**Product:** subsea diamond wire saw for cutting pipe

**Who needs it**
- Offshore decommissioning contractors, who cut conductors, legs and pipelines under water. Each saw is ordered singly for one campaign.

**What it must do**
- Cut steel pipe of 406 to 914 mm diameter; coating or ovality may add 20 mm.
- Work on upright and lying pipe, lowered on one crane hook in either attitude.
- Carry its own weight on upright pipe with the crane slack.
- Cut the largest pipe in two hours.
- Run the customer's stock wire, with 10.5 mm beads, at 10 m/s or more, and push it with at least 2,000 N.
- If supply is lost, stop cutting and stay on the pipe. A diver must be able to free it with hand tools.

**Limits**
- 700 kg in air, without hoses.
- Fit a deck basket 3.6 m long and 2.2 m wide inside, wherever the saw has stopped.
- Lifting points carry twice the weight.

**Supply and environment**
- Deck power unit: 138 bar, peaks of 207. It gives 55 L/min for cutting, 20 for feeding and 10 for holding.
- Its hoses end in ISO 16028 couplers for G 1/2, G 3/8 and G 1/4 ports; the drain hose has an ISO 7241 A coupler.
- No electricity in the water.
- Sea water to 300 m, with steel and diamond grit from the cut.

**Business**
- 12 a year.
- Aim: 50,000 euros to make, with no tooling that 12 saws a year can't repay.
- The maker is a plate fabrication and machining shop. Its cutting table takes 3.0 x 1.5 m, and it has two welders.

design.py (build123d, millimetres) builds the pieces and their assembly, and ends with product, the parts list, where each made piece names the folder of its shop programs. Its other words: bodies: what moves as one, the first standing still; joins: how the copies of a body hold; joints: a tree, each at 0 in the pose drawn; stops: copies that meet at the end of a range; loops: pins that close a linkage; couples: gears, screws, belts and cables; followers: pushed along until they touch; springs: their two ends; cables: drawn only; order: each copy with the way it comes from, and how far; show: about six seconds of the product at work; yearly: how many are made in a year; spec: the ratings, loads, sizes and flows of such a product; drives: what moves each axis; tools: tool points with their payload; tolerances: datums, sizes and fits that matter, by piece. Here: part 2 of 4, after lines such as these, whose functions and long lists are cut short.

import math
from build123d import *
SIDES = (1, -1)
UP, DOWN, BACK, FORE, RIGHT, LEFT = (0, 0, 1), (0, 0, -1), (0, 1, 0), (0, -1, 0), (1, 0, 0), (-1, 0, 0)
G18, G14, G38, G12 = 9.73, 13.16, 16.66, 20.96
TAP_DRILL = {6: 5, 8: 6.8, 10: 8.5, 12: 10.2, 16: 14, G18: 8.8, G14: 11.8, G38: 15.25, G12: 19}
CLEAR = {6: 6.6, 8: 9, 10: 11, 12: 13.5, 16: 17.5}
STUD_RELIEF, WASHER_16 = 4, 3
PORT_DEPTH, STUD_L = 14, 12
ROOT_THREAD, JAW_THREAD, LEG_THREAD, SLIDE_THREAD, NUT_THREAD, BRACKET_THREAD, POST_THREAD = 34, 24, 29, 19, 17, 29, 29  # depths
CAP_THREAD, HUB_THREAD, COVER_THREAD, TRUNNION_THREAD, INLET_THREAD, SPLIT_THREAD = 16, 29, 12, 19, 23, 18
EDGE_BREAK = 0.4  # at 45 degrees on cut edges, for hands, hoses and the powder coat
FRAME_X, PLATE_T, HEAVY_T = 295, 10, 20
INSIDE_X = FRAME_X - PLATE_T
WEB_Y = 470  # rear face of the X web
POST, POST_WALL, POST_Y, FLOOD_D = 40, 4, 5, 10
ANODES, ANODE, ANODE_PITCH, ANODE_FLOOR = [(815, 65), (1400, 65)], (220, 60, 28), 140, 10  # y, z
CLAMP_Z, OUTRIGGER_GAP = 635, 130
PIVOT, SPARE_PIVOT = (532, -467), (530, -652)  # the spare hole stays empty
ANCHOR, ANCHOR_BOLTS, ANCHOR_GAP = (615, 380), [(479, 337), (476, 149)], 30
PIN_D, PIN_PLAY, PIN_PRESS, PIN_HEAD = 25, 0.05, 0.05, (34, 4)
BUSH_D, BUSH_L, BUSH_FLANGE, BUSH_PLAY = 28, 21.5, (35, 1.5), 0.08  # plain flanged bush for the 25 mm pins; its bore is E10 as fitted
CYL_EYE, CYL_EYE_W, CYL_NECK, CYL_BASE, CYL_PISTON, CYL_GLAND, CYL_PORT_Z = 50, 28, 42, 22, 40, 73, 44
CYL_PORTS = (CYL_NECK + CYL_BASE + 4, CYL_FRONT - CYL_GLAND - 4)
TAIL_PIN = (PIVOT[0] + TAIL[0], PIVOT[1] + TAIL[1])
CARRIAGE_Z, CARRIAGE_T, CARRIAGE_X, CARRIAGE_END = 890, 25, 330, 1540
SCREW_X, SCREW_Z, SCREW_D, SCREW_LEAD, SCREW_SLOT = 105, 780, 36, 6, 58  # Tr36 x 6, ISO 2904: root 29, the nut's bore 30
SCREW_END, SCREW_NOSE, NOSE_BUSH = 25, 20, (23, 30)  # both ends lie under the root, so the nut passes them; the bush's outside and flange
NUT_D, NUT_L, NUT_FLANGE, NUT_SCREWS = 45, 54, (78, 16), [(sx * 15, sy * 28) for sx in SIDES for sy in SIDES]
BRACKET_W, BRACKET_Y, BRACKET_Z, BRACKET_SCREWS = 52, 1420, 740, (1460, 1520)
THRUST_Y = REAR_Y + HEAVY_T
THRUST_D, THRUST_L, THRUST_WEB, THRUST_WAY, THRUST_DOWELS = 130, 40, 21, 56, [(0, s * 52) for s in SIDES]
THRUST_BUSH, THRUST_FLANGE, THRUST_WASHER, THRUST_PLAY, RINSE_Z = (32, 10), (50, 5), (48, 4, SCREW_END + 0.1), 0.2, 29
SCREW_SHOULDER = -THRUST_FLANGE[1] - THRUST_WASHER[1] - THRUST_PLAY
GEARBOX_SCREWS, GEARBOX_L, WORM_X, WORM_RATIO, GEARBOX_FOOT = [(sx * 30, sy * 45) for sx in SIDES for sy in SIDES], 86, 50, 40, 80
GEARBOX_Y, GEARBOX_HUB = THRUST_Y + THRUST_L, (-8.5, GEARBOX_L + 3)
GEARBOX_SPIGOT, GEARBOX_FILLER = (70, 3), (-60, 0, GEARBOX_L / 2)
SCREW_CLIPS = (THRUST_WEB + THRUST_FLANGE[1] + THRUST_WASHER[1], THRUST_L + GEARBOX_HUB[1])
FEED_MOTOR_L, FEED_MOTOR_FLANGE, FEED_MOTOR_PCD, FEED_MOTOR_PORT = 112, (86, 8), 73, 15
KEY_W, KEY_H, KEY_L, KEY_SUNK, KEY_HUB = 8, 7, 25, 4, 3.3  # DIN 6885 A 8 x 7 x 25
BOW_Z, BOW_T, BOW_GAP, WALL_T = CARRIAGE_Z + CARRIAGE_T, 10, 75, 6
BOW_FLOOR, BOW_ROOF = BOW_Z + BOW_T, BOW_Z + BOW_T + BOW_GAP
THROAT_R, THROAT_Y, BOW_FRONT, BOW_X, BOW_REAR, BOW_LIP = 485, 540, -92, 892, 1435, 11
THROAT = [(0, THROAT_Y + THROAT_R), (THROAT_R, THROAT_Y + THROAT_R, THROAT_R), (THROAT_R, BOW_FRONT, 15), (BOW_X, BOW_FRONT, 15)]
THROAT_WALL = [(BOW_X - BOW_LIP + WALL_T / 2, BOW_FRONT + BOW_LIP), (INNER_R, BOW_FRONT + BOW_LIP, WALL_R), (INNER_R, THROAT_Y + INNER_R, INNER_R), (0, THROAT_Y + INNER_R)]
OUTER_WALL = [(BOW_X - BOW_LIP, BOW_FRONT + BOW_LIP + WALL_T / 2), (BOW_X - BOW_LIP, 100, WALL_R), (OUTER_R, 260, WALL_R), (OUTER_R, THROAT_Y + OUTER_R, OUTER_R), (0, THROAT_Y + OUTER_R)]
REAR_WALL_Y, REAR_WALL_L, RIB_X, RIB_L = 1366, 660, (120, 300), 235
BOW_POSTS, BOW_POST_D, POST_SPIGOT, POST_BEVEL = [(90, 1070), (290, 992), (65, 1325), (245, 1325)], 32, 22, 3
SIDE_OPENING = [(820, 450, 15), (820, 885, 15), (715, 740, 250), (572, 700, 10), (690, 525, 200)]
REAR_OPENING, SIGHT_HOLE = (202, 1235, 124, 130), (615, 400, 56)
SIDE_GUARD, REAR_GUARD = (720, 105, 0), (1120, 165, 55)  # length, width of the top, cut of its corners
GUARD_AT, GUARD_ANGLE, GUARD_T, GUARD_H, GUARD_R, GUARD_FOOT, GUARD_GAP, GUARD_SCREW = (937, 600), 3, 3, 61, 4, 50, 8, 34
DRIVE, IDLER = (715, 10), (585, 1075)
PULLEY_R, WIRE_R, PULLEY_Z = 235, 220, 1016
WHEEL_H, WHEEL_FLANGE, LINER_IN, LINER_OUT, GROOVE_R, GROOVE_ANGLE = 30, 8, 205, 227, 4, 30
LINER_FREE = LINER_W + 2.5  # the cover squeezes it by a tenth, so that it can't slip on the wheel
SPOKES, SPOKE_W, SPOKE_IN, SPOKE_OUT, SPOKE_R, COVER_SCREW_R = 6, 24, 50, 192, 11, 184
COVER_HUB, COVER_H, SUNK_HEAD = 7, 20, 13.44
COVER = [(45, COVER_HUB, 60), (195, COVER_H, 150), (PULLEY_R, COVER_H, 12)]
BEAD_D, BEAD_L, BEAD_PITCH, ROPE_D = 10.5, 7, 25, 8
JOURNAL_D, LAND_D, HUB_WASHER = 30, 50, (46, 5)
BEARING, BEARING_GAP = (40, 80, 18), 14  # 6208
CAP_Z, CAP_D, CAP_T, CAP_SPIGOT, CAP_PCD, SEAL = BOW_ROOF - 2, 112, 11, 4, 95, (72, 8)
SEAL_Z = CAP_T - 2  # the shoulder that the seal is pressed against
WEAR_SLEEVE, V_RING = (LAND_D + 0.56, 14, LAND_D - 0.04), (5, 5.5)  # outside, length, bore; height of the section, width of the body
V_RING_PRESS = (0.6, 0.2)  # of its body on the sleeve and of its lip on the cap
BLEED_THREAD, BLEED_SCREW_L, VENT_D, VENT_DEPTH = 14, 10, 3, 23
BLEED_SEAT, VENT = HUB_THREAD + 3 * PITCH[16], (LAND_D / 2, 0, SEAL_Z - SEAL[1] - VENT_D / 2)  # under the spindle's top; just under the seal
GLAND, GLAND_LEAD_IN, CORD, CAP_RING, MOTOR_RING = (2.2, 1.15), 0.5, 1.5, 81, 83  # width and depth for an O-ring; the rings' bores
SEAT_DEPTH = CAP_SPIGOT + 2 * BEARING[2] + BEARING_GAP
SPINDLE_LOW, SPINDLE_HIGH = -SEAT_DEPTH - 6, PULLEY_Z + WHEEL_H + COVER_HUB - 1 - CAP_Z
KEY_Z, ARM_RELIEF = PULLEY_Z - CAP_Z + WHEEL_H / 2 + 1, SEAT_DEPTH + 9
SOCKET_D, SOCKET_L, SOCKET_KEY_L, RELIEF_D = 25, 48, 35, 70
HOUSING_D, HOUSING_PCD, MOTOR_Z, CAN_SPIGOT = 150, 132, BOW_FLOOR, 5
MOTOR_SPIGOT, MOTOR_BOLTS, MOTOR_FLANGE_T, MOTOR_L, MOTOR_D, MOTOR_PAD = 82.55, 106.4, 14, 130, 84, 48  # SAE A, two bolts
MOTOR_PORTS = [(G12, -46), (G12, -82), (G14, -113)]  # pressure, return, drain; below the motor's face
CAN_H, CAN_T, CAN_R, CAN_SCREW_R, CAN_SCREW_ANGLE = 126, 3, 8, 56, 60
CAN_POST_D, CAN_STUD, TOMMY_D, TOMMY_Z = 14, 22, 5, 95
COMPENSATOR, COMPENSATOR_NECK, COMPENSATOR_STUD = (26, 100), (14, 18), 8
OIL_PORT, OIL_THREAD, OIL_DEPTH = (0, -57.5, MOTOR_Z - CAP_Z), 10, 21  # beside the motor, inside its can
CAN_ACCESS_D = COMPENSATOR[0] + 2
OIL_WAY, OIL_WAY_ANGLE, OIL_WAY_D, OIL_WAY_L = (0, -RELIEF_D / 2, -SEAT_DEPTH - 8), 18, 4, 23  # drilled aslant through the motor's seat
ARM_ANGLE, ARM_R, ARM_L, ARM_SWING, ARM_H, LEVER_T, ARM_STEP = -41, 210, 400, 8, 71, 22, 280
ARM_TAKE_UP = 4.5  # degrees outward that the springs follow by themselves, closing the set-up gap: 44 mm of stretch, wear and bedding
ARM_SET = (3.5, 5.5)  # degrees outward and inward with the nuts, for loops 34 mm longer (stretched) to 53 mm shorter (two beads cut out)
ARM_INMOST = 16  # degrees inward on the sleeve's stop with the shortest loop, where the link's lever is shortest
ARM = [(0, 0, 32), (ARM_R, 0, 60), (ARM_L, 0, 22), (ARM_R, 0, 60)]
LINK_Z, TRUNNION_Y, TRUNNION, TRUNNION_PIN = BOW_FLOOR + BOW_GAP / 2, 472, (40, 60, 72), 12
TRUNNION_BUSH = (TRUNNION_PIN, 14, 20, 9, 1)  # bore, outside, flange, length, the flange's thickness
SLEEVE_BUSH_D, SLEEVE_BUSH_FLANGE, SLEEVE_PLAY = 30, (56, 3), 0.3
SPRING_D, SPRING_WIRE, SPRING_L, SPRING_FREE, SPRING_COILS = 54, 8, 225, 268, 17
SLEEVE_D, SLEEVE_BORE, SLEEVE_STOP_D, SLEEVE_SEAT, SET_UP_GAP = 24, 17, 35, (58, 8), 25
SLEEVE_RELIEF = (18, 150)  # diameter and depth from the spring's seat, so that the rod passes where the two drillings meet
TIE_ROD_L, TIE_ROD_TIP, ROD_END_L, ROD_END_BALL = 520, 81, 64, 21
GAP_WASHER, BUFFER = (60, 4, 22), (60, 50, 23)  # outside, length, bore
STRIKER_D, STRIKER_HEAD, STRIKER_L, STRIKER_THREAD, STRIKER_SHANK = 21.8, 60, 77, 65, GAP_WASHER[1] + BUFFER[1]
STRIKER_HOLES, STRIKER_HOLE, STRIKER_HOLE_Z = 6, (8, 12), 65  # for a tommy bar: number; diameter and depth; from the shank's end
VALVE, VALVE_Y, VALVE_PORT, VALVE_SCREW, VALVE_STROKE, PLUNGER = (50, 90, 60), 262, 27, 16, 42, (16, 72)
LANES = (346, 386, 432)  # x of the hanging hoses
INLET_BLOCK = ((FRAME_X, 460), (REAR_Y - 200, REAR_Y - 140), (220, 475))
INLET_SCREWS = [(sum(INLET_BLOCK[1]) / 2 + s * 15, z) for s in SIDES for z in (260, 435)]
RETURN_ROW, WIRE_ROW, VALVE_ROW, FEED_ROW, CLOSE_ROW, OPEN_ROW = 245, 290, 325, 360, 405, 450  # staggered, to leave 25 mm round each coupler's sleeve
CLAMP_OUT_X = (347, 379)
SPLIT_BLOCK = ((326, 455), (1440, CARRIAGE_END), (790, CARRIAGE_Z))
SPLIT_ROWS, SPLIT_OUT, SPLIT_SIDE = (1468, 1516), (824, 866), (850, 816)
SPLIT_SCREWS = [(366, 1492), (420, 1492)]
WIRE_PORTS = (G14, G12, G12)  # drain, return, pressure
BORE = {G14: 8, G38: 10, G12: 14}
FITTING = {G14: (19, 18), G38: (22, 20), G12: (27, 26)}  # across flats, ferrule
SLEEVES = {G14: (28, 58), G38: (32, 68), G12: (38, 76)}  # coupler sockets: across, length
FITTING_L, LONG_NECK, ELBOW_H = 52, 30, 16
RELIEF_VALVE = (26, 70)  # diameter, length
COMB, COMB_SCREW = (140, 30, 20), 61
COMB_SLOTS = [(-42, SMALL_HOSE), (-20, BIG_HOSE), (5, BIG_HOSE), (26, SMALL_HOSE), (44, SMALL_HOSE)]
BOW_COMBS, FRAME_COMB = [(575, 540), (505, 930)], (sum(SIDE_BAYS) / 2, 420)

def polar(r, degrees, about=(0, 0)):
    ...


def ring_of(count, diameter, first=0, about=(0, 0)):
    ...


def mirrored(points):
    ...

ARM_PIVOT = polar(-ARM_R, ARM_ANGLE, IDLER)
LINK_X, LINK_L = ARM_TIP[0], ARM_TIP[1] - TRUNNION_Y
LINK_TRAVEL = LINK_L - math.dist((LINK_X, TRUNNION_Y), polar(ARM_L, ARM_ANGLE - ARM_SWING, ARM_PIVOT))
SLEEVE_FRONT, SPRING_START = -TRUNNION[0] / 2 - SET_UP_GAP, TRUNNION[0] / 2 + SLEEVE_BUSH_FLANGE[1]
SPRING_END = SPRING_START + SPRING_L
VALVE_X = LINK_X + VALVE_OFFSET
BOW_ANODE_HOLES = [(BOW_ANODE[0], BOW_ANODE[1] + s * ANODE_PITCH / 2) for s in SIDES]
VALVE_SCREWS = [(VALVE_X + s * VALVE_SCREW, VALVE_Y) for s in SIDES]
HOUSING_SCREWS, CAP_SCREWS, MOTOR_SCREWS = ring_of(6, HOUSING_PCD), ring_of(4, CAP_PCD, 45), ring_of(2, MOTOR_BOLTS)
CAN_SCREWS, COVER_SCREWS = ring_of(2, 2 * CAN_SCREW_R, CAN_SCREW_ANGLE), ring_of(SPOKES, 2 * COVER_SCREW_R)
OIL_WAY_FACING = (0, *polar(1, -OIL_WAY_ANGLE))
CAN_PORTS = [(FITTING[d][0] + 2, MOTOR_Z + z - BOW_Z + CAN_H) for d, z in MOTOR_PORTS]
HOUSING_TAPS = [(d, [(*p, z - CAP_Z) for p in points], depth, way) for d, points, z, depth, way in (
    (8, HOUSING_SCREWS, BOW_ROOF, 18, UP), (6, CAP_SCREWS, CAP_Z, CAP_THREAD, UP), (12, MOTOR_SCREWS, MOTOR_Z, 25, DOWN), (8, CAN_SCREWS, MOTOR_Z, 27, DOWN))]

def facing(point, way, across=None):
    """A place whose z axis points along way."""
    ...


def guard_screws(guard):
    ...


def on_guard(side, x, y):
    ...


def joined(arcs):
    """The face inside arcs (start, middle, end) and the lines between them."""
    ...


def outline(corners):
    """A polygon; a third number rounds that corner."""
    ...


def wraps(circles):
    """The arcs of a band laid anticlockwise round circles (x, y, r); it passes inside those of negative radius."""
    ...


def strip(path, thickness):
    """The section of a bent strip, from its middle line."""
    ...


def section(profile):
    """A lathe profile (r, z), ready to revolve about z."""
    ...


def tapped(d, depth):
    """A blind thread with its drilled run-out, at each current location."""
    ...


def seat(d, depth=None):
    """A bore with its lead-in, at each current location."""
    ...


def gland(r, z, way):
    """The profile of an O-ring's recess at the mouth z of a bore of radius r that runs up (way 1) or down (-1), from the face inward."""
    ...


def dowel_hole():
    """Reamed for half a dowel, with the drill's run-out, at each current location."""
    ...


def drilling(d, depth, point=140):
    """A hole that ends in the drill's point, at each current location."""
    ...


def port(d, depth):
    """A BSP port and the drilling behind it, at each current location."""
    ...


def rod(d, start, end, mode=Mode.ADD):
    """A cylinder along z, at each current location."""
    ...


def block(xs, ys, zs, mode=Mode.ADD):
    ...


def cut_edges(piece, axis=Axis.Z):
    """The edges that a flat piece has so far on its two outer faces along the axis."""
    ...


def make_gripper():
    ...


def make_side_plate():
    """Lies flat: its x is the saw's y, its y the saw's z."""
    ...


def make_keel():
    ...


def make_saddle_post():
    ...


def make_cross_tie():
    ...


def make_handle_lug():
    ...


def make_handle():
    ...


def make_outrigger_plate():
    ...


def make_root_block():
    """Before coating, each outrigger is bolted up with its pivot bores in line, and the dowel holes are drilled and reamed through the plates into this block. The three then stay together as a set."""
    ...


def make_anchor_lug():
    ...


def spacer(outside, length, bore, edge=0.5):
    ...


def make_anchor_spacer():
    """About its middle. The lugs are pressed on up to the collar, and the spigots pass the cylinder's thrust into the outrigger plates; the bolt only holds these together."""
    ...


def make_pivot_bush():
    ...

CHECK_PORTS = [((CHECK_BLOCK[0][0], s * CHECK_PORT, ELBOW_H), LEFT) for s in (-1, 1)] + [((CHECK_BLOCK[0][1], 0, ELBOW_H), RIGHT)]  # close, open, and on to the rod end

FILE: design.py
def make_thrust_housing():
    """Runs flooded, and is rinsed through the cross hole. It is dowelled to the rear plate and shimmed square to the screw; the recess centres the gearbox."""
    r, bore, room, recess, floor = THRUST_D / 2, THRUST_BUSH[0] / 2, THRUST_WAY / 2, GEARBOX_SPIGOT[0] / 2, THRUST_L - GEARBOX_SPIGOT[1]
    inside = [(recess, THRUST_L), (recess, floor), (room, floor), (room, THRUST_WEB), (bore + 0.5, THRUST_WEB), (bore, THRUST_WEB - 0.5), (bore, 0.5), (bore + 0.5, 0)]
    with BuildPart() as housing:
        revolve(section([(r - 1, 0), (r, 1), (r, THRUST_L - 1), (r - 1, THRUST_L), *inside]), Axis.Z)
        with Locations(*GEARBOX_SCREWS):
            Hole(CLEAR[8] / 2)
        with Locations(*[facing((*p, 0), DOWN) for p in THRUST_DOWELS]):
            dowel_hole()
        with Locations(facing((0, r, RINSE_Z), BACK)):
            Hole(FLOOD_D / 2, r)
    return housing.part


def make_thrust_bush():
    """From under its flange, which takes the feed's thrust at under 3 MPa."""
    r, length, (flange, t), bore = THRUST_BUSH[0] / 2 + 0.04, THRUST_BUSH[1], THRUST_FLANGE, (SCREW_END + THRUST_PLAY) / 2
    with BuildPart() as bush:
        revolve(section([(bore, -t), (flange / 2 - 0.5, -t), (flange / 2, 0.5 - t), (flange / 2, 0), (r, 0), (r, length - 1), (r - 1, length), (bore + 0.5, length), (bore, length - 0.5)]), Axis.Z)
    return bush.part


def make_thrust_washer():
    return spacer(*THRUST_WASHER)


def keyway(r, z):
    """The seat of a key, in the +x side of a shaft of radius r."""
    with BuildPart() as slot:
        with BuildSketch(Plane.YZ.offset(r - KEY_SUNK)):
            with Locations((0, z)):
                SlotOverall(KEY_L, KEY_W, rotation=90)
        extrude(amount=KEY_H)
    return slot.part


def make_lead_screw():
    """Along z, from the thrust housing's seat; a spanner on the square slips the gearbox's clutch, to wind the bow by hand."""
    end = SCREW_CLIPS[1] + 5
    grooves = [p for z in SCREW_CLIPS for p in ((12.5, z), (11.95, z), (11.95, z + 1.3), (12.5, z + 1.3))]
    with BuildPart() as screw:
        rod(SCREW_NOSE - PIN_PLAY, WEB_Y - HEAVY_T - THRUST_Y, SCREW_SHOULDER)
        rod(SCREW_D, WEB_Y + 8 - THRUST_Y, SCREW_SHOULDER)
        revolve(section([(0, SCREW_SHOULDER), (12.5, SCREW_SHOULDER), *grooves, (12.5, end), (0, end)]), Axis.Z)
        block((-8.5, 8.5), (-8.5, 8.5), (end, end + 20))
        add(keyway(SCREW_END / 2, THRUST_L + GEARBOX_L / 2), mode=Mode.SUBTRACT)
    return screw.part


def make_lead_nut():
    with BuildPart() as nut:
        with BuildSketch():
            Circle(NUT_FLANGE[0] / 2)
            Rectangle(BRACKET_W, NUT_FLANGE[0], mode=Mode.INTERSECT)
        extrude(amount=NUT_FLANGE[1])
        rod(NUT_D, -NUT_L, 0)
        Hole(SCREW_D / 2 + 0.05)
        with Locations(*NUT_SCREWS):
            Hole(CLEAR[6] / 2)
    return nut.part


WORM = Plane((WORM_X, GEARBOX_FOOT, GEARBOX_L / 2), x_dir=RIGHT, z_dir=FORE)  # the gearbox's input face; z points into it


def make_gearbox_case():
    """Output along z, from its mounting face."""
    with BuildPart() as case:
        with BuildSketch():
            with Locations((12, 0)):
                RectangleRounded(144, 120, 14)
        extrude(amount=GEARBOX_L)
        rod(GEARBOX_SPIGOT[0] - 0.05, -GEARBOX_SPIGOT[1], 0)
        with Locations(WORM):
            rod(FEED_MOTOR_FLANGE[0] - 2, 0, 14)
            rod(50, 0, 30)
            rod(27, 0, 125, Mode.SUBTRACT)
            with Locations(*ring_of(4, FEED_MOTOR_PCD, 45)):
                Hole(6 / 2, 14)
        rod(76, GEARBOX_L / 2 - 12, GEARBOX_L / 2 + 12, Mode.SUBTRACT)
        Hole(40.1 / 2)
        with Locations(facing(GEARBOX_FILLER, LEFT)):
            Hole(G18 / 2, OIL_THREAD)
            Hole(OIL_WAY_D / 2, 25)
        with Locations(*GEARBOX_SCREWS):
            Hole(8.5 / 2)
    return case.part


def make_gearbox_output():
    with BuildPart() as wheel:
        rod(40, *GEARBOX_HUB)
        rod(73, GEARBOX_L / 2 - 11, GEARBOX_L / 2 + 11)
        Hole(SCREW_END / 2 + 0.01)
        block((0, SCREW_END / 2 + KEY_HUB), (-KEY_W / 2, KEY_W / 2), GEARBOX_HUB, Mode.SUBTRACT)
    return wheel.part


def make_gearbox_worm():
    with BuildPart() as worm:
        rod(26, 4, 124)
        Hole(16 / 2, 34)
        block((0, 10.3), (-2.5, 2.5), (0, 34), Mode.SUBTRACT)
    return worm.part


def make_feed_motor():
    with BuildPart() as motor:
        rod(60, -FEED_MOTOR_L, 0)
        chamfer(motor.edges().group_by(Axis.Z)[0], 1.5)
        rod(FEED_MOTOR_FLANGE[0], -FEED_MOTOR_FLANGE[1], 0)
        rod(26.9, 0, 3)
        rod(16.1, -70, 3, Mode.SUBTRACT)
        rod(46, -70, -45, Mode.SUBTRACT)
        with Locations(*ring_of(4, FEED_MOTOR_PCD, 45)):
            Hole(CLEAR[6] / 2)
        with Locations(*[facing((0, s * FEED_MOTOR_PORT, -FEED_MOTOR_L), DOWN) for s in SIDES]):
            port(G38, 45)
    return motor.part


def make_feed_motor_shaft():
    with BuildPart() as shaft:
        rod(16, -60, 30)
        rod(45.8, -69.9, -45.1)
        block((0, 10), (-2.5, 2.5), (10, 27))
    return shaft.part


# ---- Bow ----

BOW_EDGE = [on_guard(1, -GUARD_GAP, s * SIDE_GUARD[0] / 2 + s * 60) for s in (-1, 1)]
TOP_GUARD_SCREWS = [on_guard(1, *p) for p in guard_screws(SIDE_GUARD)] + [on_guard(0, *p) for p in guard_screws(REAR_GUARD)[:2]]
COMB_HOLES = [(x + s * COMB_SCREW, y) for x, y in BOW_COMBS for s in SIDES]


def make_bow_top():
    """The right half; turned over, it is the left."""
    # The plate is welded from halves, being wider than the laser's table
    with BuildPart() as plate:
        with BuildSketch():
            add(outline(THROAT + [(*BOW_EDGE[0], 100), (*BOW_EDGE[1], 100), (860, 1290, 200), (660, BOW_REAR, 200), (0, BOW_REAR)]))
            add(outline(SIDE_OPENING), mode=Mode.SUBTRACT)
            with Locations(REAR_OPENING[:2]):
                RectangleRounded(*REAR_OPENING[2:], 15, mode=Mode.SUBTRACT)
            add(joined(wraps([(*polar(ARM_R, a, ARM_PIVOT), CAP_D / 2 + 5) for a in (ARM_ANGLE - ARM_INMOST, ARM_ANGLE - ARM_SWING / 2, ARM_ANGLE + ARM_TAKE_UP + ARM_SET[0])])), mode=Mode.SUBTRACT)
        extrude(amount=BOW_T)
        with Locations(SIGHT_HOLE[:2]):
            Hole(SIGHT_HOLE[2] / 2)
        with Locations(DRIVE):
            Hole(CAP_D / 2 + 1)
        with Locations(*BOW_POSTS):
            Hole(POST_SPIGOT / 2 + 0.25)
        chamfer(cut_edges(plate), EDGE_BREAK)
        with Locations(DRIVE):
            with Locations(*HOUSING_SCREWS):
                Hole(CLEAR[8] / 2)
        with Locations(*TOP_GUARD_SCREWS):
            Hole(8 / 2)  # M8
        with Locations(ARM_PIVOT):
            Hole(PIN_D / 2)
        with Locations((LINK_X, TRUNNION_Y)):
            Hole(TRUNNION_BUSH[1] / 2)
    return plate.part


def make_bow_bottom():
    """The right half; turned over, it is the left."""
    rear = REAR_WALL_Y + WALL_T + 8
    with BuildPart() as plate:
        extrude(outline(THROAT + [(BOW_X, 120, 60), (795, 480, 40), (690, 515, 100), (596, 650, 100), (596, 925, 40), (480, 1100, 60), (480, 1260, 40), (360, rear, 30), (0, rear)]), BOW_T, dir=UP)
        chamfer(cut_edges(plate), EDGE_BREAK)
        with Locations(DRIVE):
            Hole(HOUSING_D / 2 + 0.3)
        with Locations(*[(VALVE_X, VALVE_Y + s * VALVE_PORT) for s in SIDES]):
            Hole(32 / 2)
        with Locations(*VALVE_SCREWS):
            Hole(CLEAR[8] / 2)
        with Locations((540, 200), (210, 1200)):
            Hole(20 / 2)  # floods and drains the box
        with Locations(*BOW_POSTS):
            Hole(CLEAR[12] / 2)
        with Locations(*BOW_ANODE_HOLES):
            Hole(8 / 2)  # M8
        with Locations(*COMB_HOLES):
            Hole(6 / 2)  # M6
        with Locations(ARM_PIVOT):
            Hole(PIN_D / 2)
        with Locations((LINK_X, TRUNNION_Y)):
            Hole(TRUNNION_BUSH[1] / 2)
    return plate.part


def wall(path):
    """Welded to both plates from outside the box."""
    with BuildPart() as web:
        extrude(strip(path, WALL_T), BOW_GAP, dir=UP)
    return web.part


def make_throat_wall():
    return wall(THROAT_WALL)


def make_outer_wall():
    return wall(OUTER_WALL)


def flat_wall(length):
    with BuildPart() as web:
        block((-length / 2, length / 2), (0, BOW_GAP), (0, WALL_T))
    return web.part


def make_rear_wall():
    return flat_wall(REAR_WALL_L)


def make_bow_rib():
    return flat_wall(RIB_L)


def make_bow_post():
    """Its spigot passes through the bow's top, and is welded from above and dressed flush."""
    r, spigot, top = BOW_POST_D / 2, POST_SPIGOT / 2, BOW_GAP + BOW_T
    with BuildPart() as post:
        revolve(section([(0, 0), (r - 0.5, 0), (r, 0.5), (r, BOW_GAP - 0.5), (r - 0.5, BOW_GAP), (spigot, BOW_GAP), (spigot, top - POST_BEVEL), (spigot - POST_BEVEL, top), (0, top)]), Axis.Z)
        with Locations(facing((0, 0, 0), DOWN)):
            tapped(12, POST_THREAD)
    return post.part


def guard_path(top):
    t, r = GUARD_T / 2, GUARD_R + GUARD_T / 2
    return [(-GUARD_FOOT, t), (-t, t, r), (-t, GUARD_H - t, r), (-top, GUARD_H - t)]


def guard(size):
    """A channel along y that opens toward -x; its foot is screwed under the bow's top plate."""
    length, top, cut = size
    with BuildPart() as channel:
        extrude(Plane.XZ * strip(guard_path(top), GUARD_T), length / 2, both=True)
        for s in SIDES if cut else ():
            extrude(outline([(-top, s * length / 2), (cut - top, s * length / 2), (-top, s * (length / 2 - 4 * cut))]), GUARD_H, dir=UP, mode=Mode.SUBTRACT)
        folds = channel.edges().filter_by(Axis.Y).filter_by_position(Axis.X, -GUARD_SCREW, 1)
        chamfer(channel.edges().filter_by(lambda edge: edge.length > 1.5 * GUARD_T) - folds, EDGE_BREAK)
        with Locations(*guard_screws(size)):
            Hole(CLEAR[8] / 2, 2 * GUARD_T)
    return channel.part


def make_side_guard():
    return guard(SIDE_GUARD)


def make_rear_guard():
    return guard(REAR_GUARD)


# ---- Spindles and pulleys; z = 0 is the face that the cap lies on ----
# Each spindle's room is filled with oil from below, through its compensator, until it runs free of air from the bleed screw under the hub bolt.
# The lip seal's hollow, which lies above the vent, is packed with grease. The compensator then keeps the room 0.3 bar above the sea at any depth.


def make_motor_housing():
    """Shut by the cap's lip seal and two O-rings."""
    r, can, rim, foot, face, bore = HOUSING_D / 2, HOUSING_D / 2 - CAN_T - 0.2, BOW_ROOF - CAP_Z, BOW_Z - CAP_Z, MOTOR_Z - CAP_Z, BEARING[1] / 2
    outside = [(r - 1, rim), (r, rim - 1), (r, foot), (can, foot), (can, foot - CAN_SPIGOT + 1), (can - 1, foot - CAN_SPIGOT)]
    below = [(68, foot - CAN_SPIGOT), (68, face), *gland(MOTOR_SPIGOT / 2, face, 1), (MOTOR_SPIGOT / 2, face + 7), (RELIEF_D / 2, face + 7)]
    above = [(RELIEF_D / 2, -SEAT_DEPTH), (bore, -SEAT_DEPTH), *gland(bore, 0, -1)[::-1], (CAP_D / 2 + 0.5, 0), (CAP_D / 2 + 0.5, rim)]
    with BuildPart() as housing:
        revolve(section(outside + below + above), Axis.Z)
        for d, points, depth, way in HOUSING_TAPS:
            with Locations(*[facing(p, way) for p in points]):
                tapped(d, depth)
        with Locations(facing(OIL_PORT, DOWN)):
            Hole(G18 / 2, OIL_THREAD)
            drilling(TAP_DRILL[G18], OIL_DEPTH)
        with Locations(facing(OIL_WAY, OIL_WAY_FACING)):
            rod(OIL_WAY_D, -OIL_WAY_L, OIL_WAY_D, Mode.SUBTRACT)
    return housing.part


def make_compensator():
    """Along z from the port's face. A sprung piston, with the sea behind it, presses on the oil; the filling nipple is on its end."""
    (d, length), (neck, neck_l) = COMPENSATOR, COMPENSATOR_NECK
    with BuildPart() as body:
        revolve(section([(0, -COMPENSATOR_STUD), (G18 / 2, -COMPENSATOR_STUD), (G18 / 2, 0), (neck / 2, 0), (neck / 2, neck_l), (d / 2, neck_l + 3), (d / 2, length - 1), (d / 2 - 1, length), (0, length)]), Axis.Z)
        add(hexagon(13, length, length + 8))
        rod(6.5, length, length + 16)
        rod(OIL_WAY_D, -COMPENSATOR_STUD, neck_l, Mode.SUBTRACT)
    return body.part


def make_motor_can():
    """From its bottom, z = 0, up to the rim. The compensator is read, topped up and unscrewed through the hole under it."""
    r = HOUSING_D / 2
    with BuildPart() as can:
        revolve(section([(0, 0), (r, 0, CAN_R + CAN_T), (r, CAN_H), (r - CAN_T, CAN_H), (r - CAN_T, CAN_T, CAN_R), (0, CAN_T)]), Axis.Z)
        Hole(FLOOD_D / 2)
        with Locations(*CAN_SCREWS):
            Hole(CLEAR[8] / 2, 2 * CAN_T)
        with Locations(OIL_PORT[:2]):
            Hole(CAN_ACCESS_D / 2)
        for d, z in CAN_PORTS:
            with Locations(facing((0, r, z), BACK)):
                Hole(d / 2, 3 * CAN_T)
    return can.part


def make_can_post():
    """Screws into the motor housing, whose face is z = 0, and carries the can's bottom."""
    r, length = CAN_POST_D / 2, MOTOR_Z - BOW_Z + CAN_H - CAN_T
    stud = [(0, -CAN_STUD), (3, -CAN_STUD), (4, 1 - CAN_STUD), (4, -STUD_RELIEF), (3, -STUD_RELIEF), (3, 0)]
    with BuildPart() as post:
        revolve(section([*stud, (r - 0.5, 0), (r, 0.5), (r, length - 0.5), (r - 0.5, length), (0, length)]), Axis.Z)
        with Locations((0, 0, length)):
            tapped(8, CAN_STUD)
        with Locations(facing((r, 0, TOMMY_Z), RIGHT)):
            Hole(TOMMY_D / 2)
    return post.part


def make_spindle():
    """A pulley that runs low is raised by shims on the shoulder. The socket takes a motor's shaft; in the idlers it fills with oil.
    Air leaves the socket up the axis, and the bearings' room through the cross hole, to the bleed screw on the floor of the hub bolt's hole."""
    r, land, journal, high, low = BEARING[0] / 2 + 0.005, LAND_D / 2, JOURNAL_D / 2 - 0.01, SPINDLE_HIGH, SPINDLE_LOW
    shoulder, groove = PULLEY_Z - CAP_Z, -SEAT_DEPTH
    with BuildPart() as spindle:
        upper = [(0, high), (journal - 1, high), (journal, high - 1), (journal, shoulder), (land - 1, shoulder), (land, shoulder - 3), (land, -CAP_SPIGOT)]
        lower = [(r, -CAP_SPIGOT), (r, groove), (18.75, groove), (18.75, groove - 1.85), (r, groove - 1.85), (r, low + 1), (r - 1, low), (0, low)]  # groove for a DIN 471 circlip 40 x 1.75
        revolve(section(upper + lower), Axis.Z)
        with Locations((0, 0, high)):
            tapped(16, HUB_THREAD)
            Hole(8 / 2, BLEED_SEAT + BLEED_THREAD)  # M8
            Hole(TAP_DRILL[8] / 2)
        with Locations(facing(VENT, RIGHT)):
            Hole(VENT_D / 2, VENT_DEPTH)
        add(keyway(JOURNAL_D / 2, KEY_Z), mode=Mode.SUBTRACT)
        with Locations(facing((0, 0, low), DOWN)):
            Hole(SOCKET_D / 2, SOCKET_L)
        block((0, SOCKET_D / 2 + KEY_HUB), (-KEY_W / 2, KEY_W / 2), (low, low + SOCKET_KEY_L), Mode.SUBTRACT)
    return spindle.part


def make_bearing_cap():
    """The seal goes in from below, lip toward the oil, which presses it against the shoulder. It runs on a hard wear sleeve, which is changed with it.
    A V-ring turns with the spindle, sweeps the cap's hard anodised top, and so roofs the gap and flings the grit off."""
    r, spigot, bore, shield = CAP_D / 2, BEARING[1] / 2 - 0.03, SEAL[0] / 2, LAND_D / 2 + 1
    inside = [(shield + 0.5, CAP_T), (shield, CAP_T - 0.5), (shield, SEAL_Z), (bore, SEAL_Z), (bore, 1.5 - CAP_SPIGOT), (bore + 0.5, -CAP_SPIGOT)]
    with BuildPart() as cap:
        revolve(section([(spigot - 0.5, -CAP_SPIGOT), (spigot, 0.5 - CAP_SPIGOT), (spigot, 0), (r, 0), (r, CAP_T - 1), (r - 1, CAP_T), *inside]), Axis.Z)
        with Locations(*CAP_SCREWS):
            Hole(CLEAR[6] / 2)
    return cap.part


def make_inner_spacer():
    return spacer(LAND_D - 1, BEARING_GAP, BEARING[0] + 0.3)


def make_outer_spacer():
    return spacer(BEARING[1] - 0.3, BEARING_GAP, SEAL[0])


def make_hub_washer():
    return spacer(*HUB_WASHER, 17, edge=1)


def make_pulley_wheel():
    with BuildPart() as wheel:
        rod(2 * PULLEY_R, 0, WHEEL_FLANGE)
        rod(2 * LINER_IN, 0, WHEEL_H)
        with BuildSketch() as windows:
            Circle(SPOKE_OUT)
            Circle(SPOKE_IN, mode=Mode.SUBTRACT)
            with PolarLocations(SPOKE_OUT / 2, SPOKES):
                Rectangle(SPOKE_OUT + 2, SPOKE_W, mode=Mode.SUBTRACT)
            fillet(windows.vertices(), SPOKE_R)
        extrude(amount=WHEEL_H, mode=Mode.SUBTRACT)
        rim = wheel.edges().filter_by_position(Axis.Z, WHEEL_FLANGE - 1, WHEEL_FLANGE + 1).sort_by(SortBy.LENGTH)[-1]
        chamfer([rim, *cut_edges(wheel)], EDGE_BREAK)
        Hole(JOURNAL_D / 2)
        block((0, JOURNAL_D / 2 + KEY_HUB), (-KEY_W / 2, KEY_W / 2), (0, WHEEL_H), Mode.SUBTRACT)
        with Locations(*[facing((*p, 0), DOWN) for p in COVER_SCREWS]):
            CounterSinkHole(CLEAR[6] / 2, SUNK_HEAD / 2, counter_sink_angle=90)
    return wheel.part


def make_pulley_cover():
    with BuildPart() as cover:
        revolve(section([(JOURNAL_D / 2, 0), (JOURNAL_D / 2, COVER_HUB), *COVER, (PULLEY_R, EDGE_BREAK), (PULLEY_R - EDGE_BREAK, 0)]), Axis.Z)
        with Locations(*[facing((*p, 0), DOWN) for p in COVER_SCREWS]):
            tapped(6, COVER_THREAD)
    return cover.part


def make_pulley_liner():
    """Wire of 10 to 12.2 mm wedges between the groove's flanks, clear of its root, and so grips when wet."""
    flank, half = math.radians(GROOVE_ANGLE / 2), LINER_FREE / 2
    apex = WIRE_R - (BEAD_D / 2 - 0.05) / math.sin(flank)
    mouth = (LINER_OUT - apex) * math.tan(flank)
    with BuildPart() as liner:
        revolve(section([(LINER_IN, -half), (LINER_OUT, -half), (LINER_OUT, -mouth), (apex, 0, GROOVE_R), (LINER_OUT, mouth), (LINER_OUT, half), (LINER_IN, half)]), Axis.Z)
    return liner.part


STATIONS = mirrored([DRIVE]) + mirrored([IDLER])


def make_diamond_wire():
    """Sintered beads on a rubber-coated rope."""
    # In the grooves it is plain, at the beads' diameter
    order = [STATIONS[k] for k in (0, 2, 3, 1)]
    arcs = wraps([(*p, WIRE_R) for p in order])
    lengths = []
    for centre, (start, _, end), following in zip(order, arcs, arcs[1:] + arcs[:1]):
        out, run = start - Vector(centre), following[0] - end
        count = round(run.length / BEAD_PITCH)
        beads = [(d / 2, k * run.length / count + dz * BEAD_L / 2) for k in range(1, count) for d, dz in ((ROPE_D, -1), (BEAD_D, -1), (BEAD_D, 1), (ROPE_D, 1))]
        half = Face(Wire.make_polygon([(0, 0), (ROPE_D / 2, 0), *beads, (ROPE_D / 2, run.length), (0, run.length)]))
        lengths += [Solid.revolve(Plane(start, z_dir=Vector(UP).cross(out)) * Face(Wire.make_circle(BEAD_D / 2)), out.get_angle(end - Vector(centre)), Axis((*centre, 0), UP)),
                    Solid.revolve(facing(end, run) * (Plane.XZ * half), 360, Axis(end, run))]
    with BuildPart() as wire:
        add(lengths)
    return wire.part

def make_wire_motor():
    """From its mounting face, shaft upward, ports toward +y."""
    ears = [(MOTOR_BOLTS / 2, 0, 12), (0, 0, 47), (-MOTOR_BOLTS / 2, 0, 12), (0, 0, 47)]
    with BuildPart() as motor:
        rod(MOTOR_D, -MOTOR_L, 0)
        chamfer(motor.edges().group_by(Axis.Z)[0], 3)
        extrude(joined(wraps(ears)), MOTOR_FLANGE_T, dir=DOWN)
        rod(MOTOR_SPIGOT - 0.05, 0, 6)
        block((-19, 19), (0, MOTOR_PAD), (3 - MOTOR_L, -26))
        rod(SOCKET_D + 0.1, -60, 6, Mode.SUBTRACT)
        rod(50, -100, -60, Mode.SUBTRACT)
        with Locations(*MOTOR_SCREWS):
            Hole(CLEAR[12] / 2)
        for d, z in MOTOR_PORTS:
            with Locations(facing((0, MOTOR_PAD, z), BACK)):
                port(d, 26)
    return motor.part


def make_wire_motor_shaft():
    with BuildPart() as shaft:
        rod(SOCKET_D - 0.02, -70, 55)
        rod(49.8, -99.9, -60.1)
        add(keyway(SOCKET_D / 2, 32))  # its key
    return shaft.part


# ---- Wire tension ----


def make_swing_arm():
    """Along x from its pivot, top face at z = 0."""
    with BuildPart() as arm:
        extrude(joined(wraps(ARM)), ARM_H, dir=DOWN)
        block((ARM_STEP, ARM_L + 30), (-60, 60), (-ARM_H, -LEVER_T), Mode.SUBTRACT)
        chamfer(cut_edges(arm), EDGE_BREAK)
        Hole(BUSH_D / 2)
        add(Pos(ARM_R, 0) * Solid.revolve(section([(0, 0), *gland(BEARING[1] / 2, 0, -1), (BEARING[1] / 2, -SEAT_DEPTH), (0, -SEAT_DEPTH)]).face(), 360, Axis.Z), mode=Mode.SUBTRACT)
        with Locations((ARM_R, 0)):
            Hole(RELIEF_D / 2, ARM_RELIEF)
            Hole(G18 / 2)  # G 1/8, for the compensator
            with Locations(*CAP_SCREWS):
                tapped(6, CAP_THREAD)
        with Locations((ARM_L, 0)):
            Hole(16 / 2)  # M16
    return arm.part


def make_trunnion():
    length, w, h = TRUNNION
    with BuildPart() as trunnion:
        Box(w, length, h)
        with Locations(facing((0, length / 2, 0), BACK)):
            seat(SLEEVE_BUSH_D)
        with Locations((0, 0, h / 2), facing((0, 0, -h / 2), DOWN)):
            Hole(10 / 2, TRUNNION_THREAD)  # M10
            Hole(TAP_DRILL[10] / 2, h / 2)
    return trunnion.part


def make_sleeve_bush():
    """From under its flange, on which the spring stands. It runs wet, and its square edges scrape the sleeve."""
    r, length, (flange, t), bore = SLEEVE_BUSH_D / 2 + 0.04, TRUNNION[0], SLEEVE_BUSH_FLANGE, (SLEEVE_D + SLEEVE_PLAY) / 2
    with BuildPart() as bush:
        revolve(section([(bore, -t), (flange / 2 - 0.5, -t), (flange / 2, 0.5 - t), (flange / 2, 0), (r, 0), (r, length - 0.5), (r - 0.5, length), (bore, length)]), Axis.Z)
    return bush.part


def make_spring_sleeve():
    """Along z from the trunnion's middle; its step is the stop that saves the spring."""
    r, stop, (flange, t), step, bore = SLEEVE_D / 2 - 0.05, SLEEVE_STOP_D / 2, SLEEVE_SEAT, SPRING_START + LINK_TRAVEL, SLEEVE_BORE / 2
    with BuildPart() as sleeve:
        revolve(section([(bore, SLEEVE_FRONT), (r - 0.5, SLEEVE_FRONT), (r, SLEEVE_FRONT + 0.5), (r, step), (stop - 1, step), (stop, step + 1), (stop, SPRING_END), (flange / 2, SPRING_END), (flange / 2, SPRING_END + t - 1), (flange / 2 - 1, SPRING_END + t), (bore, SPRING_END + t)]), Axis.Z)
        with Locations((0, 0, SPRING_END + t)):
            drilling(*SLEEVE_RELIEF)
    return sleeve.part


def make_striker_nut():
    """A long cap nut. It is run up to the sleeve, so the feed stops at the same gap whatever the length of the loop.
    Its head stays on the valve's plunger however the link swings. Gap washer and buffer ride on its shank, which follows the sleeve into the bush as the buffer gives."""
    r, head = STRIKER_D / 2, STRIKER_HEAD / 2
    with BuildPart() as nut:
        revolve(section([(0, 0), (r - 0.5, 0), (r, 0.5), (r, STRIKER_SHANK), (head - 0.5, STRIKER_SHANK), (head, STRIKER_SHANK + 0.5), (head, STRIKER_L - 0.5), (head - 0.5, STRIKER_L), (0, STRIKER_L)]), Axis.Z)
        with Locations(facing((0, 0, 0), DOWN)):
            tapped(16, STRIKER_THREAD)
        with Locations(*[facing((*p, STRIKER_HOLE_Z), (*p, 0)) for p in ring_of(STRIKER_HOLES, STRIKER_HEAD)]):
            drilling(*STRIKER_HOLE, point=118)
    return nut.part


def make_link_buffer():
    """When the wire parts, the spring throws the arm outward. The gap washer lands on the trunnion's face, and this tube takes the blow."""
    with BuildPart() as buffer:
        rod(BUFFER[0], 0, BUFFER[1])
        Hole(BUFFER[2] / 2)
    return buffer.part


def make_tension_spring():
    """The room that the coils take as fitted. It holds the wire at 1.0 kN as set, at 0.5 at the end of the take-up, and at 1.5 on the stop."""
    with BuildPart() as spring:
        rod(SPRING_D, 0, SPRING_L)
        Hole(SPRING_D / 2 - SPRING_WIRE)
    return spring.part


def make_rod_end():
    """ISO 12240-4, M16; its shank points to -y."""
    with BuildPart() as body:
        Cylinder(38 / 2, 15)
        with Locations(Plane.XZ):
            rod(22, 16, ROD_END_L)
        with BuildSketch(Plane.XZ.offset(ROD_END_L)):
            RegularPolygon(22 / 2, 6, major_radius=False)
        extrude(amount=-8)
        with Locations(Plane.XZ.offset(ROD_END_L)):
            Hole(16 / 2, 28)
        Sphere(14.32, mode=Mode.SUBTRACT)
    return body.part


def make_rod_end_ball():
    with BuildPart() as ball:
        Sphere(14.29)
        Box(30, 30, ROD_END_BALL, mode=Mode.INTERSECT)
        Hole(16 / 2)
    return ball.part


PLUNGER_TIP = TRUNNION_Y + SLEEVE_FRONT - STRIKER_L


def make_feed_valve():
    w, length, h = VALVE
    with BuildPart() as valve:
        block((-w / 2, w / 2), (-length / 2, length / 2), (0, h))
        chamfer(valve.edges().filter_by(Axis.Y).group_by(Axis.Z)[-1], 5)
        with Locations(facing((0, length / 2, LINK_Z - BOW_FLOOR), BACK)):
            Hole(PLUNGER[0] / 2 + 0.02, length / 2 + VALVE_Y - PLUNGER_TIP + PLUNGER[1] + VALVE_STROKE)
        with Locations(*[facing((0, s * VALVE_PORT, 0), DOWN) for s in SIDES]):
            port(G38, LINK_Z - BOW_FLOOR)
        with Locations(*[facing((s * VALVE_SCREW, 0, 0), DOWN) for s in SIDES]):
            Hole(8 / 2, 18)
    return valve.part


def make_valve_plunger():
    with BuildPart() as plunger:
        rod(PLUNGER[0], -PLUNGER[1], 0)
        chamfer(plunger.edges().group_by(Axis.Z)[-1], 2)
    return plunger.part


# ---- Hydraulics ----

(_, INLET_X), (INLET_FRONT, INLET_BACK), _ = INLET_BLOCK
INLET_Y, INLET_D = (INLET_FRONT + INLET_BACK) / 2, INLET_BACK - INLET_FRONT
# Ports: thread, mouth, the way it faces, depth of the drilling
WIRE_LINES = list(zip(WIRE_PORTS, LANES, (WIRE_ROW, RETURN_ROW, WIRE_ROW)))
SUPPLY_LINES = WIRE_LINES + [(G38, LANES[0], FEED_ROW), (G38, LANES[2], FEED_ROW), (G14, LANES[1], CLOSE_ROW), (G14, LANES[2], OPEN_ROW)]
COUPLER_PORTS = [(d, (x, INLET_BACK, z), BACK, INLET_D / 2) for d, x, z in SUPPLY_LINES]
# No two couplers mate with the same hose: of each size one is a nipple and one a socket, and the drain is of another series
COUPLERS = dict(zip(("drain", "return", "pressure", "forward", "back", "close", "open"), (p[1:3] for p in COUPLER_PORTS)))
LOOP_LOW = [(d, (x, INLET_FRONT, z), FORE, INLET_D / 2) for d, x, z in WIRE_LINES + [(G38, LANES[0], FEED_ROW), (G38, LANES[1], VALVE_ROW)]]
TO_FEED_MOTOR = [(G38, (LANES[1], INLET_BACK, VALVE_ROW), BACK, INLET_D / 2), (G38, (INLET_X, INLET_Y, FEED_ROW), RIGHT, INLET_X - LANES[2])]
TO_CYLINDERS = [(G14, (x, INLET_FRONT, z), FORE, INLET_D / 2) for x in CLAMP_OUT_X for z in (CLOSE_ROW, OPEN_ROW)]
PLUGGED, RELIEVED = [(G14, (INLET_X, INLET_Y, z), RIGHT, INLET_X - CLAMP_OUT_X[0]) for z in (CLOSE_ROW, OPEN_ROW)]
# From the relief valve on the clamp's opening line, back into the return line
RELIEF_OUT = (G14, (INLET_X + RELIEF_VALVE[1], INLET_Y, OPEN_ROW), RIGHT)
RELIEF_BACK = (G14, (INLET_X, INLET_Y, RETURN_ROW), RIGHT, INLET_X - LANES[1])

(_, SPLIT_X), (SPLIT_FRONT, _), (SPLIT_LOW, _) = SPLIT_BLOCK
WIRE_OUTLETS = [(0, SPLIT_OUT[0]), (2, SPLIT_OUT[0]), (0, SPLIT_OUT[1]), (1, SPLIT_OUT[1])]  # lane, z: the right motor's drain and pressure, the left one's drain and return
LOOP_HIGH = [(d, (x, SPLIT_ROWS[0], SPLIT_LOW), DOWN, dict(WIRE_OUTLETS)[n] - SPLIT_LOW) for n, (d, x) in enumerate(zip(WIRE_PORTS, LANES))]
LOOP_HIGH += [(G38, (x, SPLIT_ROWS[1], SPLIT_LOW), DOWN, z - SPLIT_LOW) for x, z in zip(LANES, SPLIT_SIDE)]
TO_WIRE_MOTORS = [(WIRE_PORTS[n], (LANES[n], SPLIT_FRONT, z), FORE, SPLIT_ROWS[0] - SPLIT_FRONT) for n, z in WIRE_OUTLETS]
TO_FEED_VALVE = [(G38, (SPLIT_X, SPLIT_ROWS[1], z), RIGHT, SPLIT_X - x) for x, z in zip(LANES, SPLIT_SIDE)]

FEED_MOTOR_AT = facing((SCREW_X + WORM_X, GEARBOX_Y + GEARBOX_L / 2, SCREW_Z - GEARBOX_FOOT), UP, RIGHT)
FEED_MOTOR_PORTS = [(G38, tuple((FEED_MOTOR_AT * Pos(0, s * FEED_MOTOR_PORT, -FEED_MOTOR_L)).position), DOWN) for s in SIDES]
FEED_VALVE_PORTS = [(G38, (VALVE_X, VALVE_Y + s * VALVE_PORT, BOW_FLOOR), DOWN) for s in SIDES]
WIRE_MOTOR_PORTS = [(d, (s * DRIVE[0], DRIVE[1] + MOTOR_PAD, MOTOR_Z + z), BACK) for s in SIDES for d, z in MOTOR_PORTS[::-1]]
INLET_ENDS = LOOP_LOW + TO_FEED_MOTOR + TO_CYLINDERS + [RELIEF_BACK]
SPLIT_ENDS = LOOP_HIGH + TO_WIRE_MOTORS + TO_FEED_VALVE


def make_inlet_manifold():
    """Takes the seven hoses from the surface, and shares the clamp's two lines between the cylinders."""
    with BuildPart() as manifold:
        block(*INLET_BLOCK)
        chamfer(manifold.edges(), EDGE_BREAK)
        for d, at, way, depth in COUPLER_PORTS + INLET_ENDS:
            with Locations(facing(at, way)):
                port(d, depth)
        for d, at, way, depth in (PLUGGED, RELIEVED):
            with Locations(facing(at, way)):
                Hole(d / 2, PORT_DEPTH)
                drilling(TAP_DRILL[d], depth)
        with Locations(*[facing((FRAME_X, *p), LEFT) for p in INLET_SCREWS]):
            tapped(10, INLET_THREAD)
    return manifold.part


def make_bow_manifold():
    """Sends pressure to the right wire motor, takes the return from the left one and the drain from both, and passes the feed line to its valve and back."""
    with BuildPart() as manifold:
        block(*SPLIT_BLOCK)
        chamfer(manifold.edges(), EDGE_BREAK)
        for d, at, way, depth in SPLIT_ENDS:
            with Locations(facing(at, way)):
                port(d, depth)
        with Locations(*[(*p, CARRIAGE_Z) for p in SPLIT_SCREWS]):
            tapped(8, SPLIT_THREAD)
    return manifold.part


def make_hose_clamp():
    length, h, t = COMB
    slots = [p for x, d in COMB_SLOTS for p in ((x - d / 2, 0), (x - d / 2, d, d / 2), (x + d / 2, d, d / 2), (x + d / 2, 0))]
    with BuildPart() as comb:
        extrude(outline([(-length / 2, 0), *slots, (length / 2, 0), (length / 2, h, 2), (-length / 2, h, 2)]), t, dir=UP)
        with Locations(*[facing((s * COMB_SCREW, h, t / 2), BACK) for s in SIDES]):
            Hole(CLEAR[6] / 2)
    return comb.part


def hexagon(flats, start, end):
    return Plane.XY.offset(start) * Solid.extrude(Face(Wire.make_polygon(ring_of(6, flats / math.cos(math.pi / 6)))), (0, 0, end - start))


def hose_end(d, neck=0):
    """A male stud with its ferrule; its collar seals on the port's face, z = 0."""
    flats, ferrule = FITTING[d]
    with BuildPart() as end:
        rod(d, -STUD_L, 0)
        rod(flats - 1, 0, neck + 1)
        add(hexagon(flats, neck, neck + 12))
        rod(ferrule, neck, neck + FITTING_L)
        chamfer(end.edges().group_by(Axis.Z)[-1], 1)
        Hole(BORE[d] / 2 - 1)
    return end.part


def make_elbow_end():
    """Its ferrule points to -x."""
    flats, ferrule = FITTING[G38]
    with BuildPart() as end:
        rod(G38, -STUD_L, 1)
        add(hexagon(flats, 0, 6))
        block((-10, 10), (-10, 10), (6, ELBOW_H + 11))
        with Locations(facing((0, 0, ELBOW_H), LEFT)):
            rod(ferrule - 1, 0, FITTING_L)
            rod(8, 0, FITTING_L, Mode.SUBTRACT)
        rod(8, -STUD_L, ELBOW_H + 3, Mode.SUBTRACT)
    return end.part


def coupler(d):
    """A flat-face nipple, ISO 16028."""
    flats, nose = FITTING[d]
    with BuildPart() as nipple:
        revolve(section([(0, -STUD_L), (d / 2, -STUD_L), (d / 2, 0), (nose / 2, 0), (nose / 2, 42), (nose / 2 - 1.5, 44), (nose / 2, 47), (nose / 2, 59), (nose / 2 - 1, 60), (0, 60)]), Axis.Z)
        add(hexagon(flats, 0, 26))
        Hole(BORE[d] / 2 - 1)
    return nipple.part


def coupler_socket(d):
    """A flat-face socket, ISO 16028."""
    (flats, nose), (sleeve, length) = FITTING[d], SLEEVES[d]
    with BuildPart() as socket:
        rod(sleeve, 16, length)
        chamfer(socket.edges().filter_by(GeomType.CIRCLE), 1.5)
        rod(d, -STUD_L, 0)
        add(hexagon(flats, 0, 16))
        rod(nose, length - 1, length, Mode.SUBTRACT)
        Hole(BORE[d] / 2 - 1)
    return socket.part


def make_drain_coupler():
    """A poppet nipple, ISO 7241 A, size 6.3."""
    nose = 11.8 / 2
    with BuildPart() as nipple:
        revolve(section([(0, -STUD_L), (G14 / 2, -STUD_L), (G14 / 2, 0), (8, 0), (8, 24), (7, 26), (8, 28), (8, 30), (nose, 32), (nose, 38), (0, 38)]), Axis.Z)
        add(hexagon(FITTING[G14][0], 0, 20))
        Hole(BORE[G14] / 2 - 1)
    return nipple.part


def make_relief_valve():
    """Along z, from the manifold's face to its outlet."""
    d, length = RELIEF_VALVE
    with BuildPart() as valve:
        rod(G14, -STUD_L, 0)
        add(hexagon(d + 1, 0, 16))
        rod(d, 0, length)
        chamfer(valve.edges().group_by(Axis.Z)[-1], 1)
        rod(BORE[G14] - 2, -STUD_L, 10, Mode.SUBTRACT)
        with Locations((0, 0, length)):
            Hole(G14 / 2, PORT_DEPTH)
    return valve.part


def make_port_plug():
    with BuildPart() as plug:
        rod(G14, -STUD_L, 0)
        rod(18, 0, 3)
        add(hexagon(6, -4, 3), mode=Mode.SUBTRACT)
    return plug.part


def make_anode():
    length, w, h = ANODE
    with BuildPart() as anode:
        with BuildSketch():
            RectangleRounded(length, w, 20)
        extrude(amount=h, taper=10)
        with Locations(*[(s * ANODE_PITCH / 2, 0, h) for s in SIDES]):
            CounterBoreHole(CLEAR[8] / 2, 22 / 2, h - ANODE_FLOOR)
    return anode.part


# ---- Standard parts ----

CAP_HEAD = {6: (10, 5), 8: (13, 6), 10: (16, 8), 12: (18, 10), 16: (24, 14)}  # head, key
BUTTON_HEAD = {6: (10.5, 3.3, 4), 8: (14, 4.4, 5), 10: (17.5, 5.5, 6)}  # head, its height, key
NUTS = {12: (18, 10.8, 16.9, 14.4), 16: (24, 14.8, 22.6, 19.6)}  # across flats, height; a lock nut's collar and height
WASHER_6, WASHER_12, WEDGE_WASHER = (18, 1.6, 6.4), (24, 2.5, 13), (25.4, 3, 17)


def cap_screw(d, length):
    head, key = CAP_HEAD[d]
    with BuildPart() as screw:
        revolve(section([(0, -length), (d / 2 - 0.6, -length), (d / 2, 0.6 - length), (d / 2, 0), (head / 2, 0), (head / 2, 0.9 * d), (head / 2 - 0.1 * d, d), (0, d)]), Axis.Z)
        add(hexagon(key, 0.45 * d, d), mode=Mode.SUBTRACT)
    return screw.part


def button_screw(d, length):
    head, h, key = BUTTON_HEAD[d]
    with BuildPart() as screw:
        revolve(section([(0, -length), (d / 2 - 0.6, -length), (d / 2, 0.6 - length), (d / 2, 0), (head / 2, 0), (head / 2, 0.15 * h), (0.33 * head, h, 0.8 * h), (0, h)]), Axis.Z)
        add(hexagon(key, 0.4 * h, h), mode=Mode.SUBTRACT)
    return screw.part


def make_sunk_screw():
    with BuildPart() as screw:
        revolve(section([(0, -40), (2.4, -40), (3, -39.4), (3, 3 - SUNK_HEAD / 2), (SUNK_HEAD / 2, 0), (0, 0)]), Axis.Z)
        add(hexagon(4, -2.4, 0), mode=Mode.SUBTRACT)
    return screw.part


def make_hub_bolt():
    with BuildPart() as bolt:
        rod(16, -30, 0)
        add(hexagon(24, 0, 10))
    return bolt.part


def make_eye_nut():
    """Its eye turns on the nut toward the sling, as tipping the saw up out of its basket pulls it sideways."""
    with BuildPart() as nut:
        Cone(42 / 2, 34 / 2, 16, align=(Align.CENTER, Align.CENTER, Align.MIN))
        with Locations(facing((0, 0, 62 - 63 / 2), BACK)):
            Torus(49 / 2, 7, rotation=(0, 0, 90))
        rod(16, -1, 20, Mode.SUBTRACT)
        split(bisect_by=Plane.XY)
    return nut.part


def o_ring(bore):
    with BuildPart() as ring:
        Torus((bore + CORD) / 2, CORD / 2)
    return ring.part


def shoulder_screw(d, length, thread_d, thread_l, head, h, key):
    with BuildPart() as screw:
        rod(thread_d, -length - thread_l, -length)
        rod(d - PIN_PLAY, -length, 0)
        rod(head, 0, h)
        add(hexagon(key, 0.45 * h, h), mode=Mode.SUBTRACT)
    return screw.part


def hex_nut(d, locking=False):
    flats, height, collar, top = NUTS[d]
    with BuildPart() as nut:
        add(hexagon(flats, 0, height))
        if locking:
            rod(collar, 0, top)
        Hole(d / 2)
    return nut.part


def flat_washer(outside, thickness, bore):
    with BuildPart() as washer:
        rod(outside, 0, thickness)
        Hole(bore / 2)
    return washer.part


def plain_rod(d, start, end, edge):
    with BuildPart() as bar:
        rod(d, start, end)
        chamfer(bar.edges().filter_by(GeomType.CIRCLE), edge)
    return bar.part


def make_key():
    with BuildPart() as key:
        with BuildSketch():
            SlotOverall(KEY_L, KEY_W)
        extrude(amount=KEY_H)
    return key.part


def plain_bush(bore, outside, flange, length=BUSH_L, thickness=BUSH_FLANGE[1]):
    with BuildPart() as bush:
        rod(outside, thickness - length, 0)
        chamfer(bush.edges().group_by(Axis.Z)[0], thickness / 2)
        rod(flange, 0, thickness)
        Hole((bore + BUSH_PLAY) / 2)
    return bush.part


def bearing_ring(size, outer):
    """The inner ring, or the outer one with balls and cage."""
    bore, outside, width = size
    split, land = (bore + 0.32 * (outside - bore)) / 2, (outside - 0.27 * (outside - bore)) / 2
    inner = [(bore / 2, 0), (split, 0), (split, width), (bore / 2, width)]
    caged = [(split + 0.02, 0.6), (land, 0.6), (land, 0), (outside / 2, 0), (outside / 2, width), (land, width), (land, width - 0.6), (split + 0.02, width - 0.6)]
    with BuildPart() as ring:
        revolve(section(caged if outer else inner), Axis.Z)
    return ring.part


def make_shaft_seal():
    r, out, w = LAND_D / 2, SEAL[0] / 2, SEAL[1]
    with BuildPart() as seal:
        revolve(section([(out - 0.8, 0), (out, 0.8), (out, w - 0.8), (out - 0.8, w), (out - 3, w), (out - 3, 2.2), (r + 2.4, 2.2), (r + 2.8, 7), (r + 1.8, 7.6), (r, 5.8), (r + 1.6, 2.2), (r, 0.8), (r + 1.8, 0)]), Axis.Z)
    return seal.part


def make_v_ring():
    """From the face that its lip presses on to the wheel that backs it. Its bore is 45 as sold, and it holds by being stretched over the sleeve."""
    r, lip, top = WEAR_SLEEVE[0] / 2 - V_RING_PRESS[0], -V_RING_PRESS[1], PULLEY_Z - CAP_Z - CAP_T
    out, root = r + V_RING[0], top - V_RING[1]
    with BuildPart() as ring:
        revolve(section([(r, top), (r, root), (out - 0.5, lip), (out, lip), (out, 0.8), (r + 1.5, root + 0.5), (out, root + 0.5), (out, top)]), Axis.Z)
    return ring.part


def shaft_circlip(groove, thickness, back, lug):
    r = groove / 2
    with BuildPart() as ring:
        with BuildSketch():
            with Locations((0, 0.2 * back)):
                Circle(r + 0.8 * back)
            with Locations((0, -r)):
                Rectangle(3 * lug, 2 * lug)
            Circle(r + lug, mode=Mode.INTERSECT)
            Circle(r, mode=Mode.SUBTRACT)
            with Locations((0, -r)):
                Rectangle(lug, 3 * lug, mode=Mode.SUBTRACT)
        extrude(amount=thickness)
        with Locations(*[(s * lug, -r - lug / 3) for s in SIDES]):
            Hole(1)
    return ring.part


# ---- Places ----


def cylinder_place(side):
    return facing((side * ANCHOR[0], ANCHOR[1], CLAMP_Z), UP, (side * (TAIL_PIN[0] - ANCHOR[0]), TAIL_PIN[1] - ANCHOR[1], 0))


def arm_place(side):
    return Pos(side * ARM_PIVOT[0], ARM_PIVOT[1], CAP_Z) * Rot(0, 0, ARM_ANGLE if side > 0 else 180 - ARM_ANGLE)


def on_link(side, along, way=BACK):
    return facing((side * LINK_X, TRUNNION_Y + along, LINK_Z), way, RIGHT)


def on_jaw(side, point, z):
    return (side * (PIVOT[0] + point[0]), PIVOT[1] + point[1], CLAMP_Z + z)


def to_keeper(side, degrees):
    """Turns a pin's notch toward its keeper screw."""
    return Rot(0, 0, degrees if side > 0 else 180 - degrees)


def on_screw(y, way=BACK):
    return facing((SCREW_X, y, SCREW_Z), way, RIGHT)


def on_bow_comb(side, point):
    return facing((side * point[0], point[1] - side * COMB[2] / 2, BOW_Z), (0, side, 0), (side, 0, 0))


def on_frame_comb(side):
    return facing((side * INSIDE_X, FRAME_COMB[0] + side * COMB[2] / 2, FRAME_COMB[1]), (0, -side, 0), UP)


SPINDLES = [Pos(s * DRIVE[0], DRIVE[1], CAP_Z) for s in SIDES] + [arm_place(s) * Pos(ARM_R, 0, 0) for s in SIDES]
CHECK_VALVES, ELBOWS = [[cylinder_place(s) * Pos(x, 0, CYL_PORT_Z) for s in SIDES] for x in CYL_PORTS]
CHECK_ENDS = [(G14, tuple(mouth.origin), tuple(mouth.z_dir)) for place in CHECK_VALVES for p in CHECK_PORTS for mouth in [Plane(place * facing(*p))]]
HOSE_ENDS = INLET_ENDS + [RELIEF_OUT] + FEED_MOTOR_PORTS + SPLIT_ENDS + CHECK_ENDS
COMPENSATORS = [place * facing(OIL_PORT, DOWN) for place in SPINDLES[:2]] + [place * facing((0, 0, -ARM_H), DOWN) for place in SPINDLES[2:]] + [on_screw(GEARBOX_Y) * facing(GEARBOX_FILLER, LEFT)]
FLIP = Rot(180, 0, 0)

if __name__ == "__main__":
    side_plate, keel, post, tie, lug, handle, gripper, anode = make_side_plate(), make_keel(), make_saddle_post(), make_cross_tie(), make_handle_lug(), make_handle(), make_gripper(), make_anode()
    outrigger, root, anchor, anchor_spacer, pivot_bush = make_outrigger_plate(), make_root_block(), make_anchor_lug(), make_anchor_spacer(), make_pivot_bush()
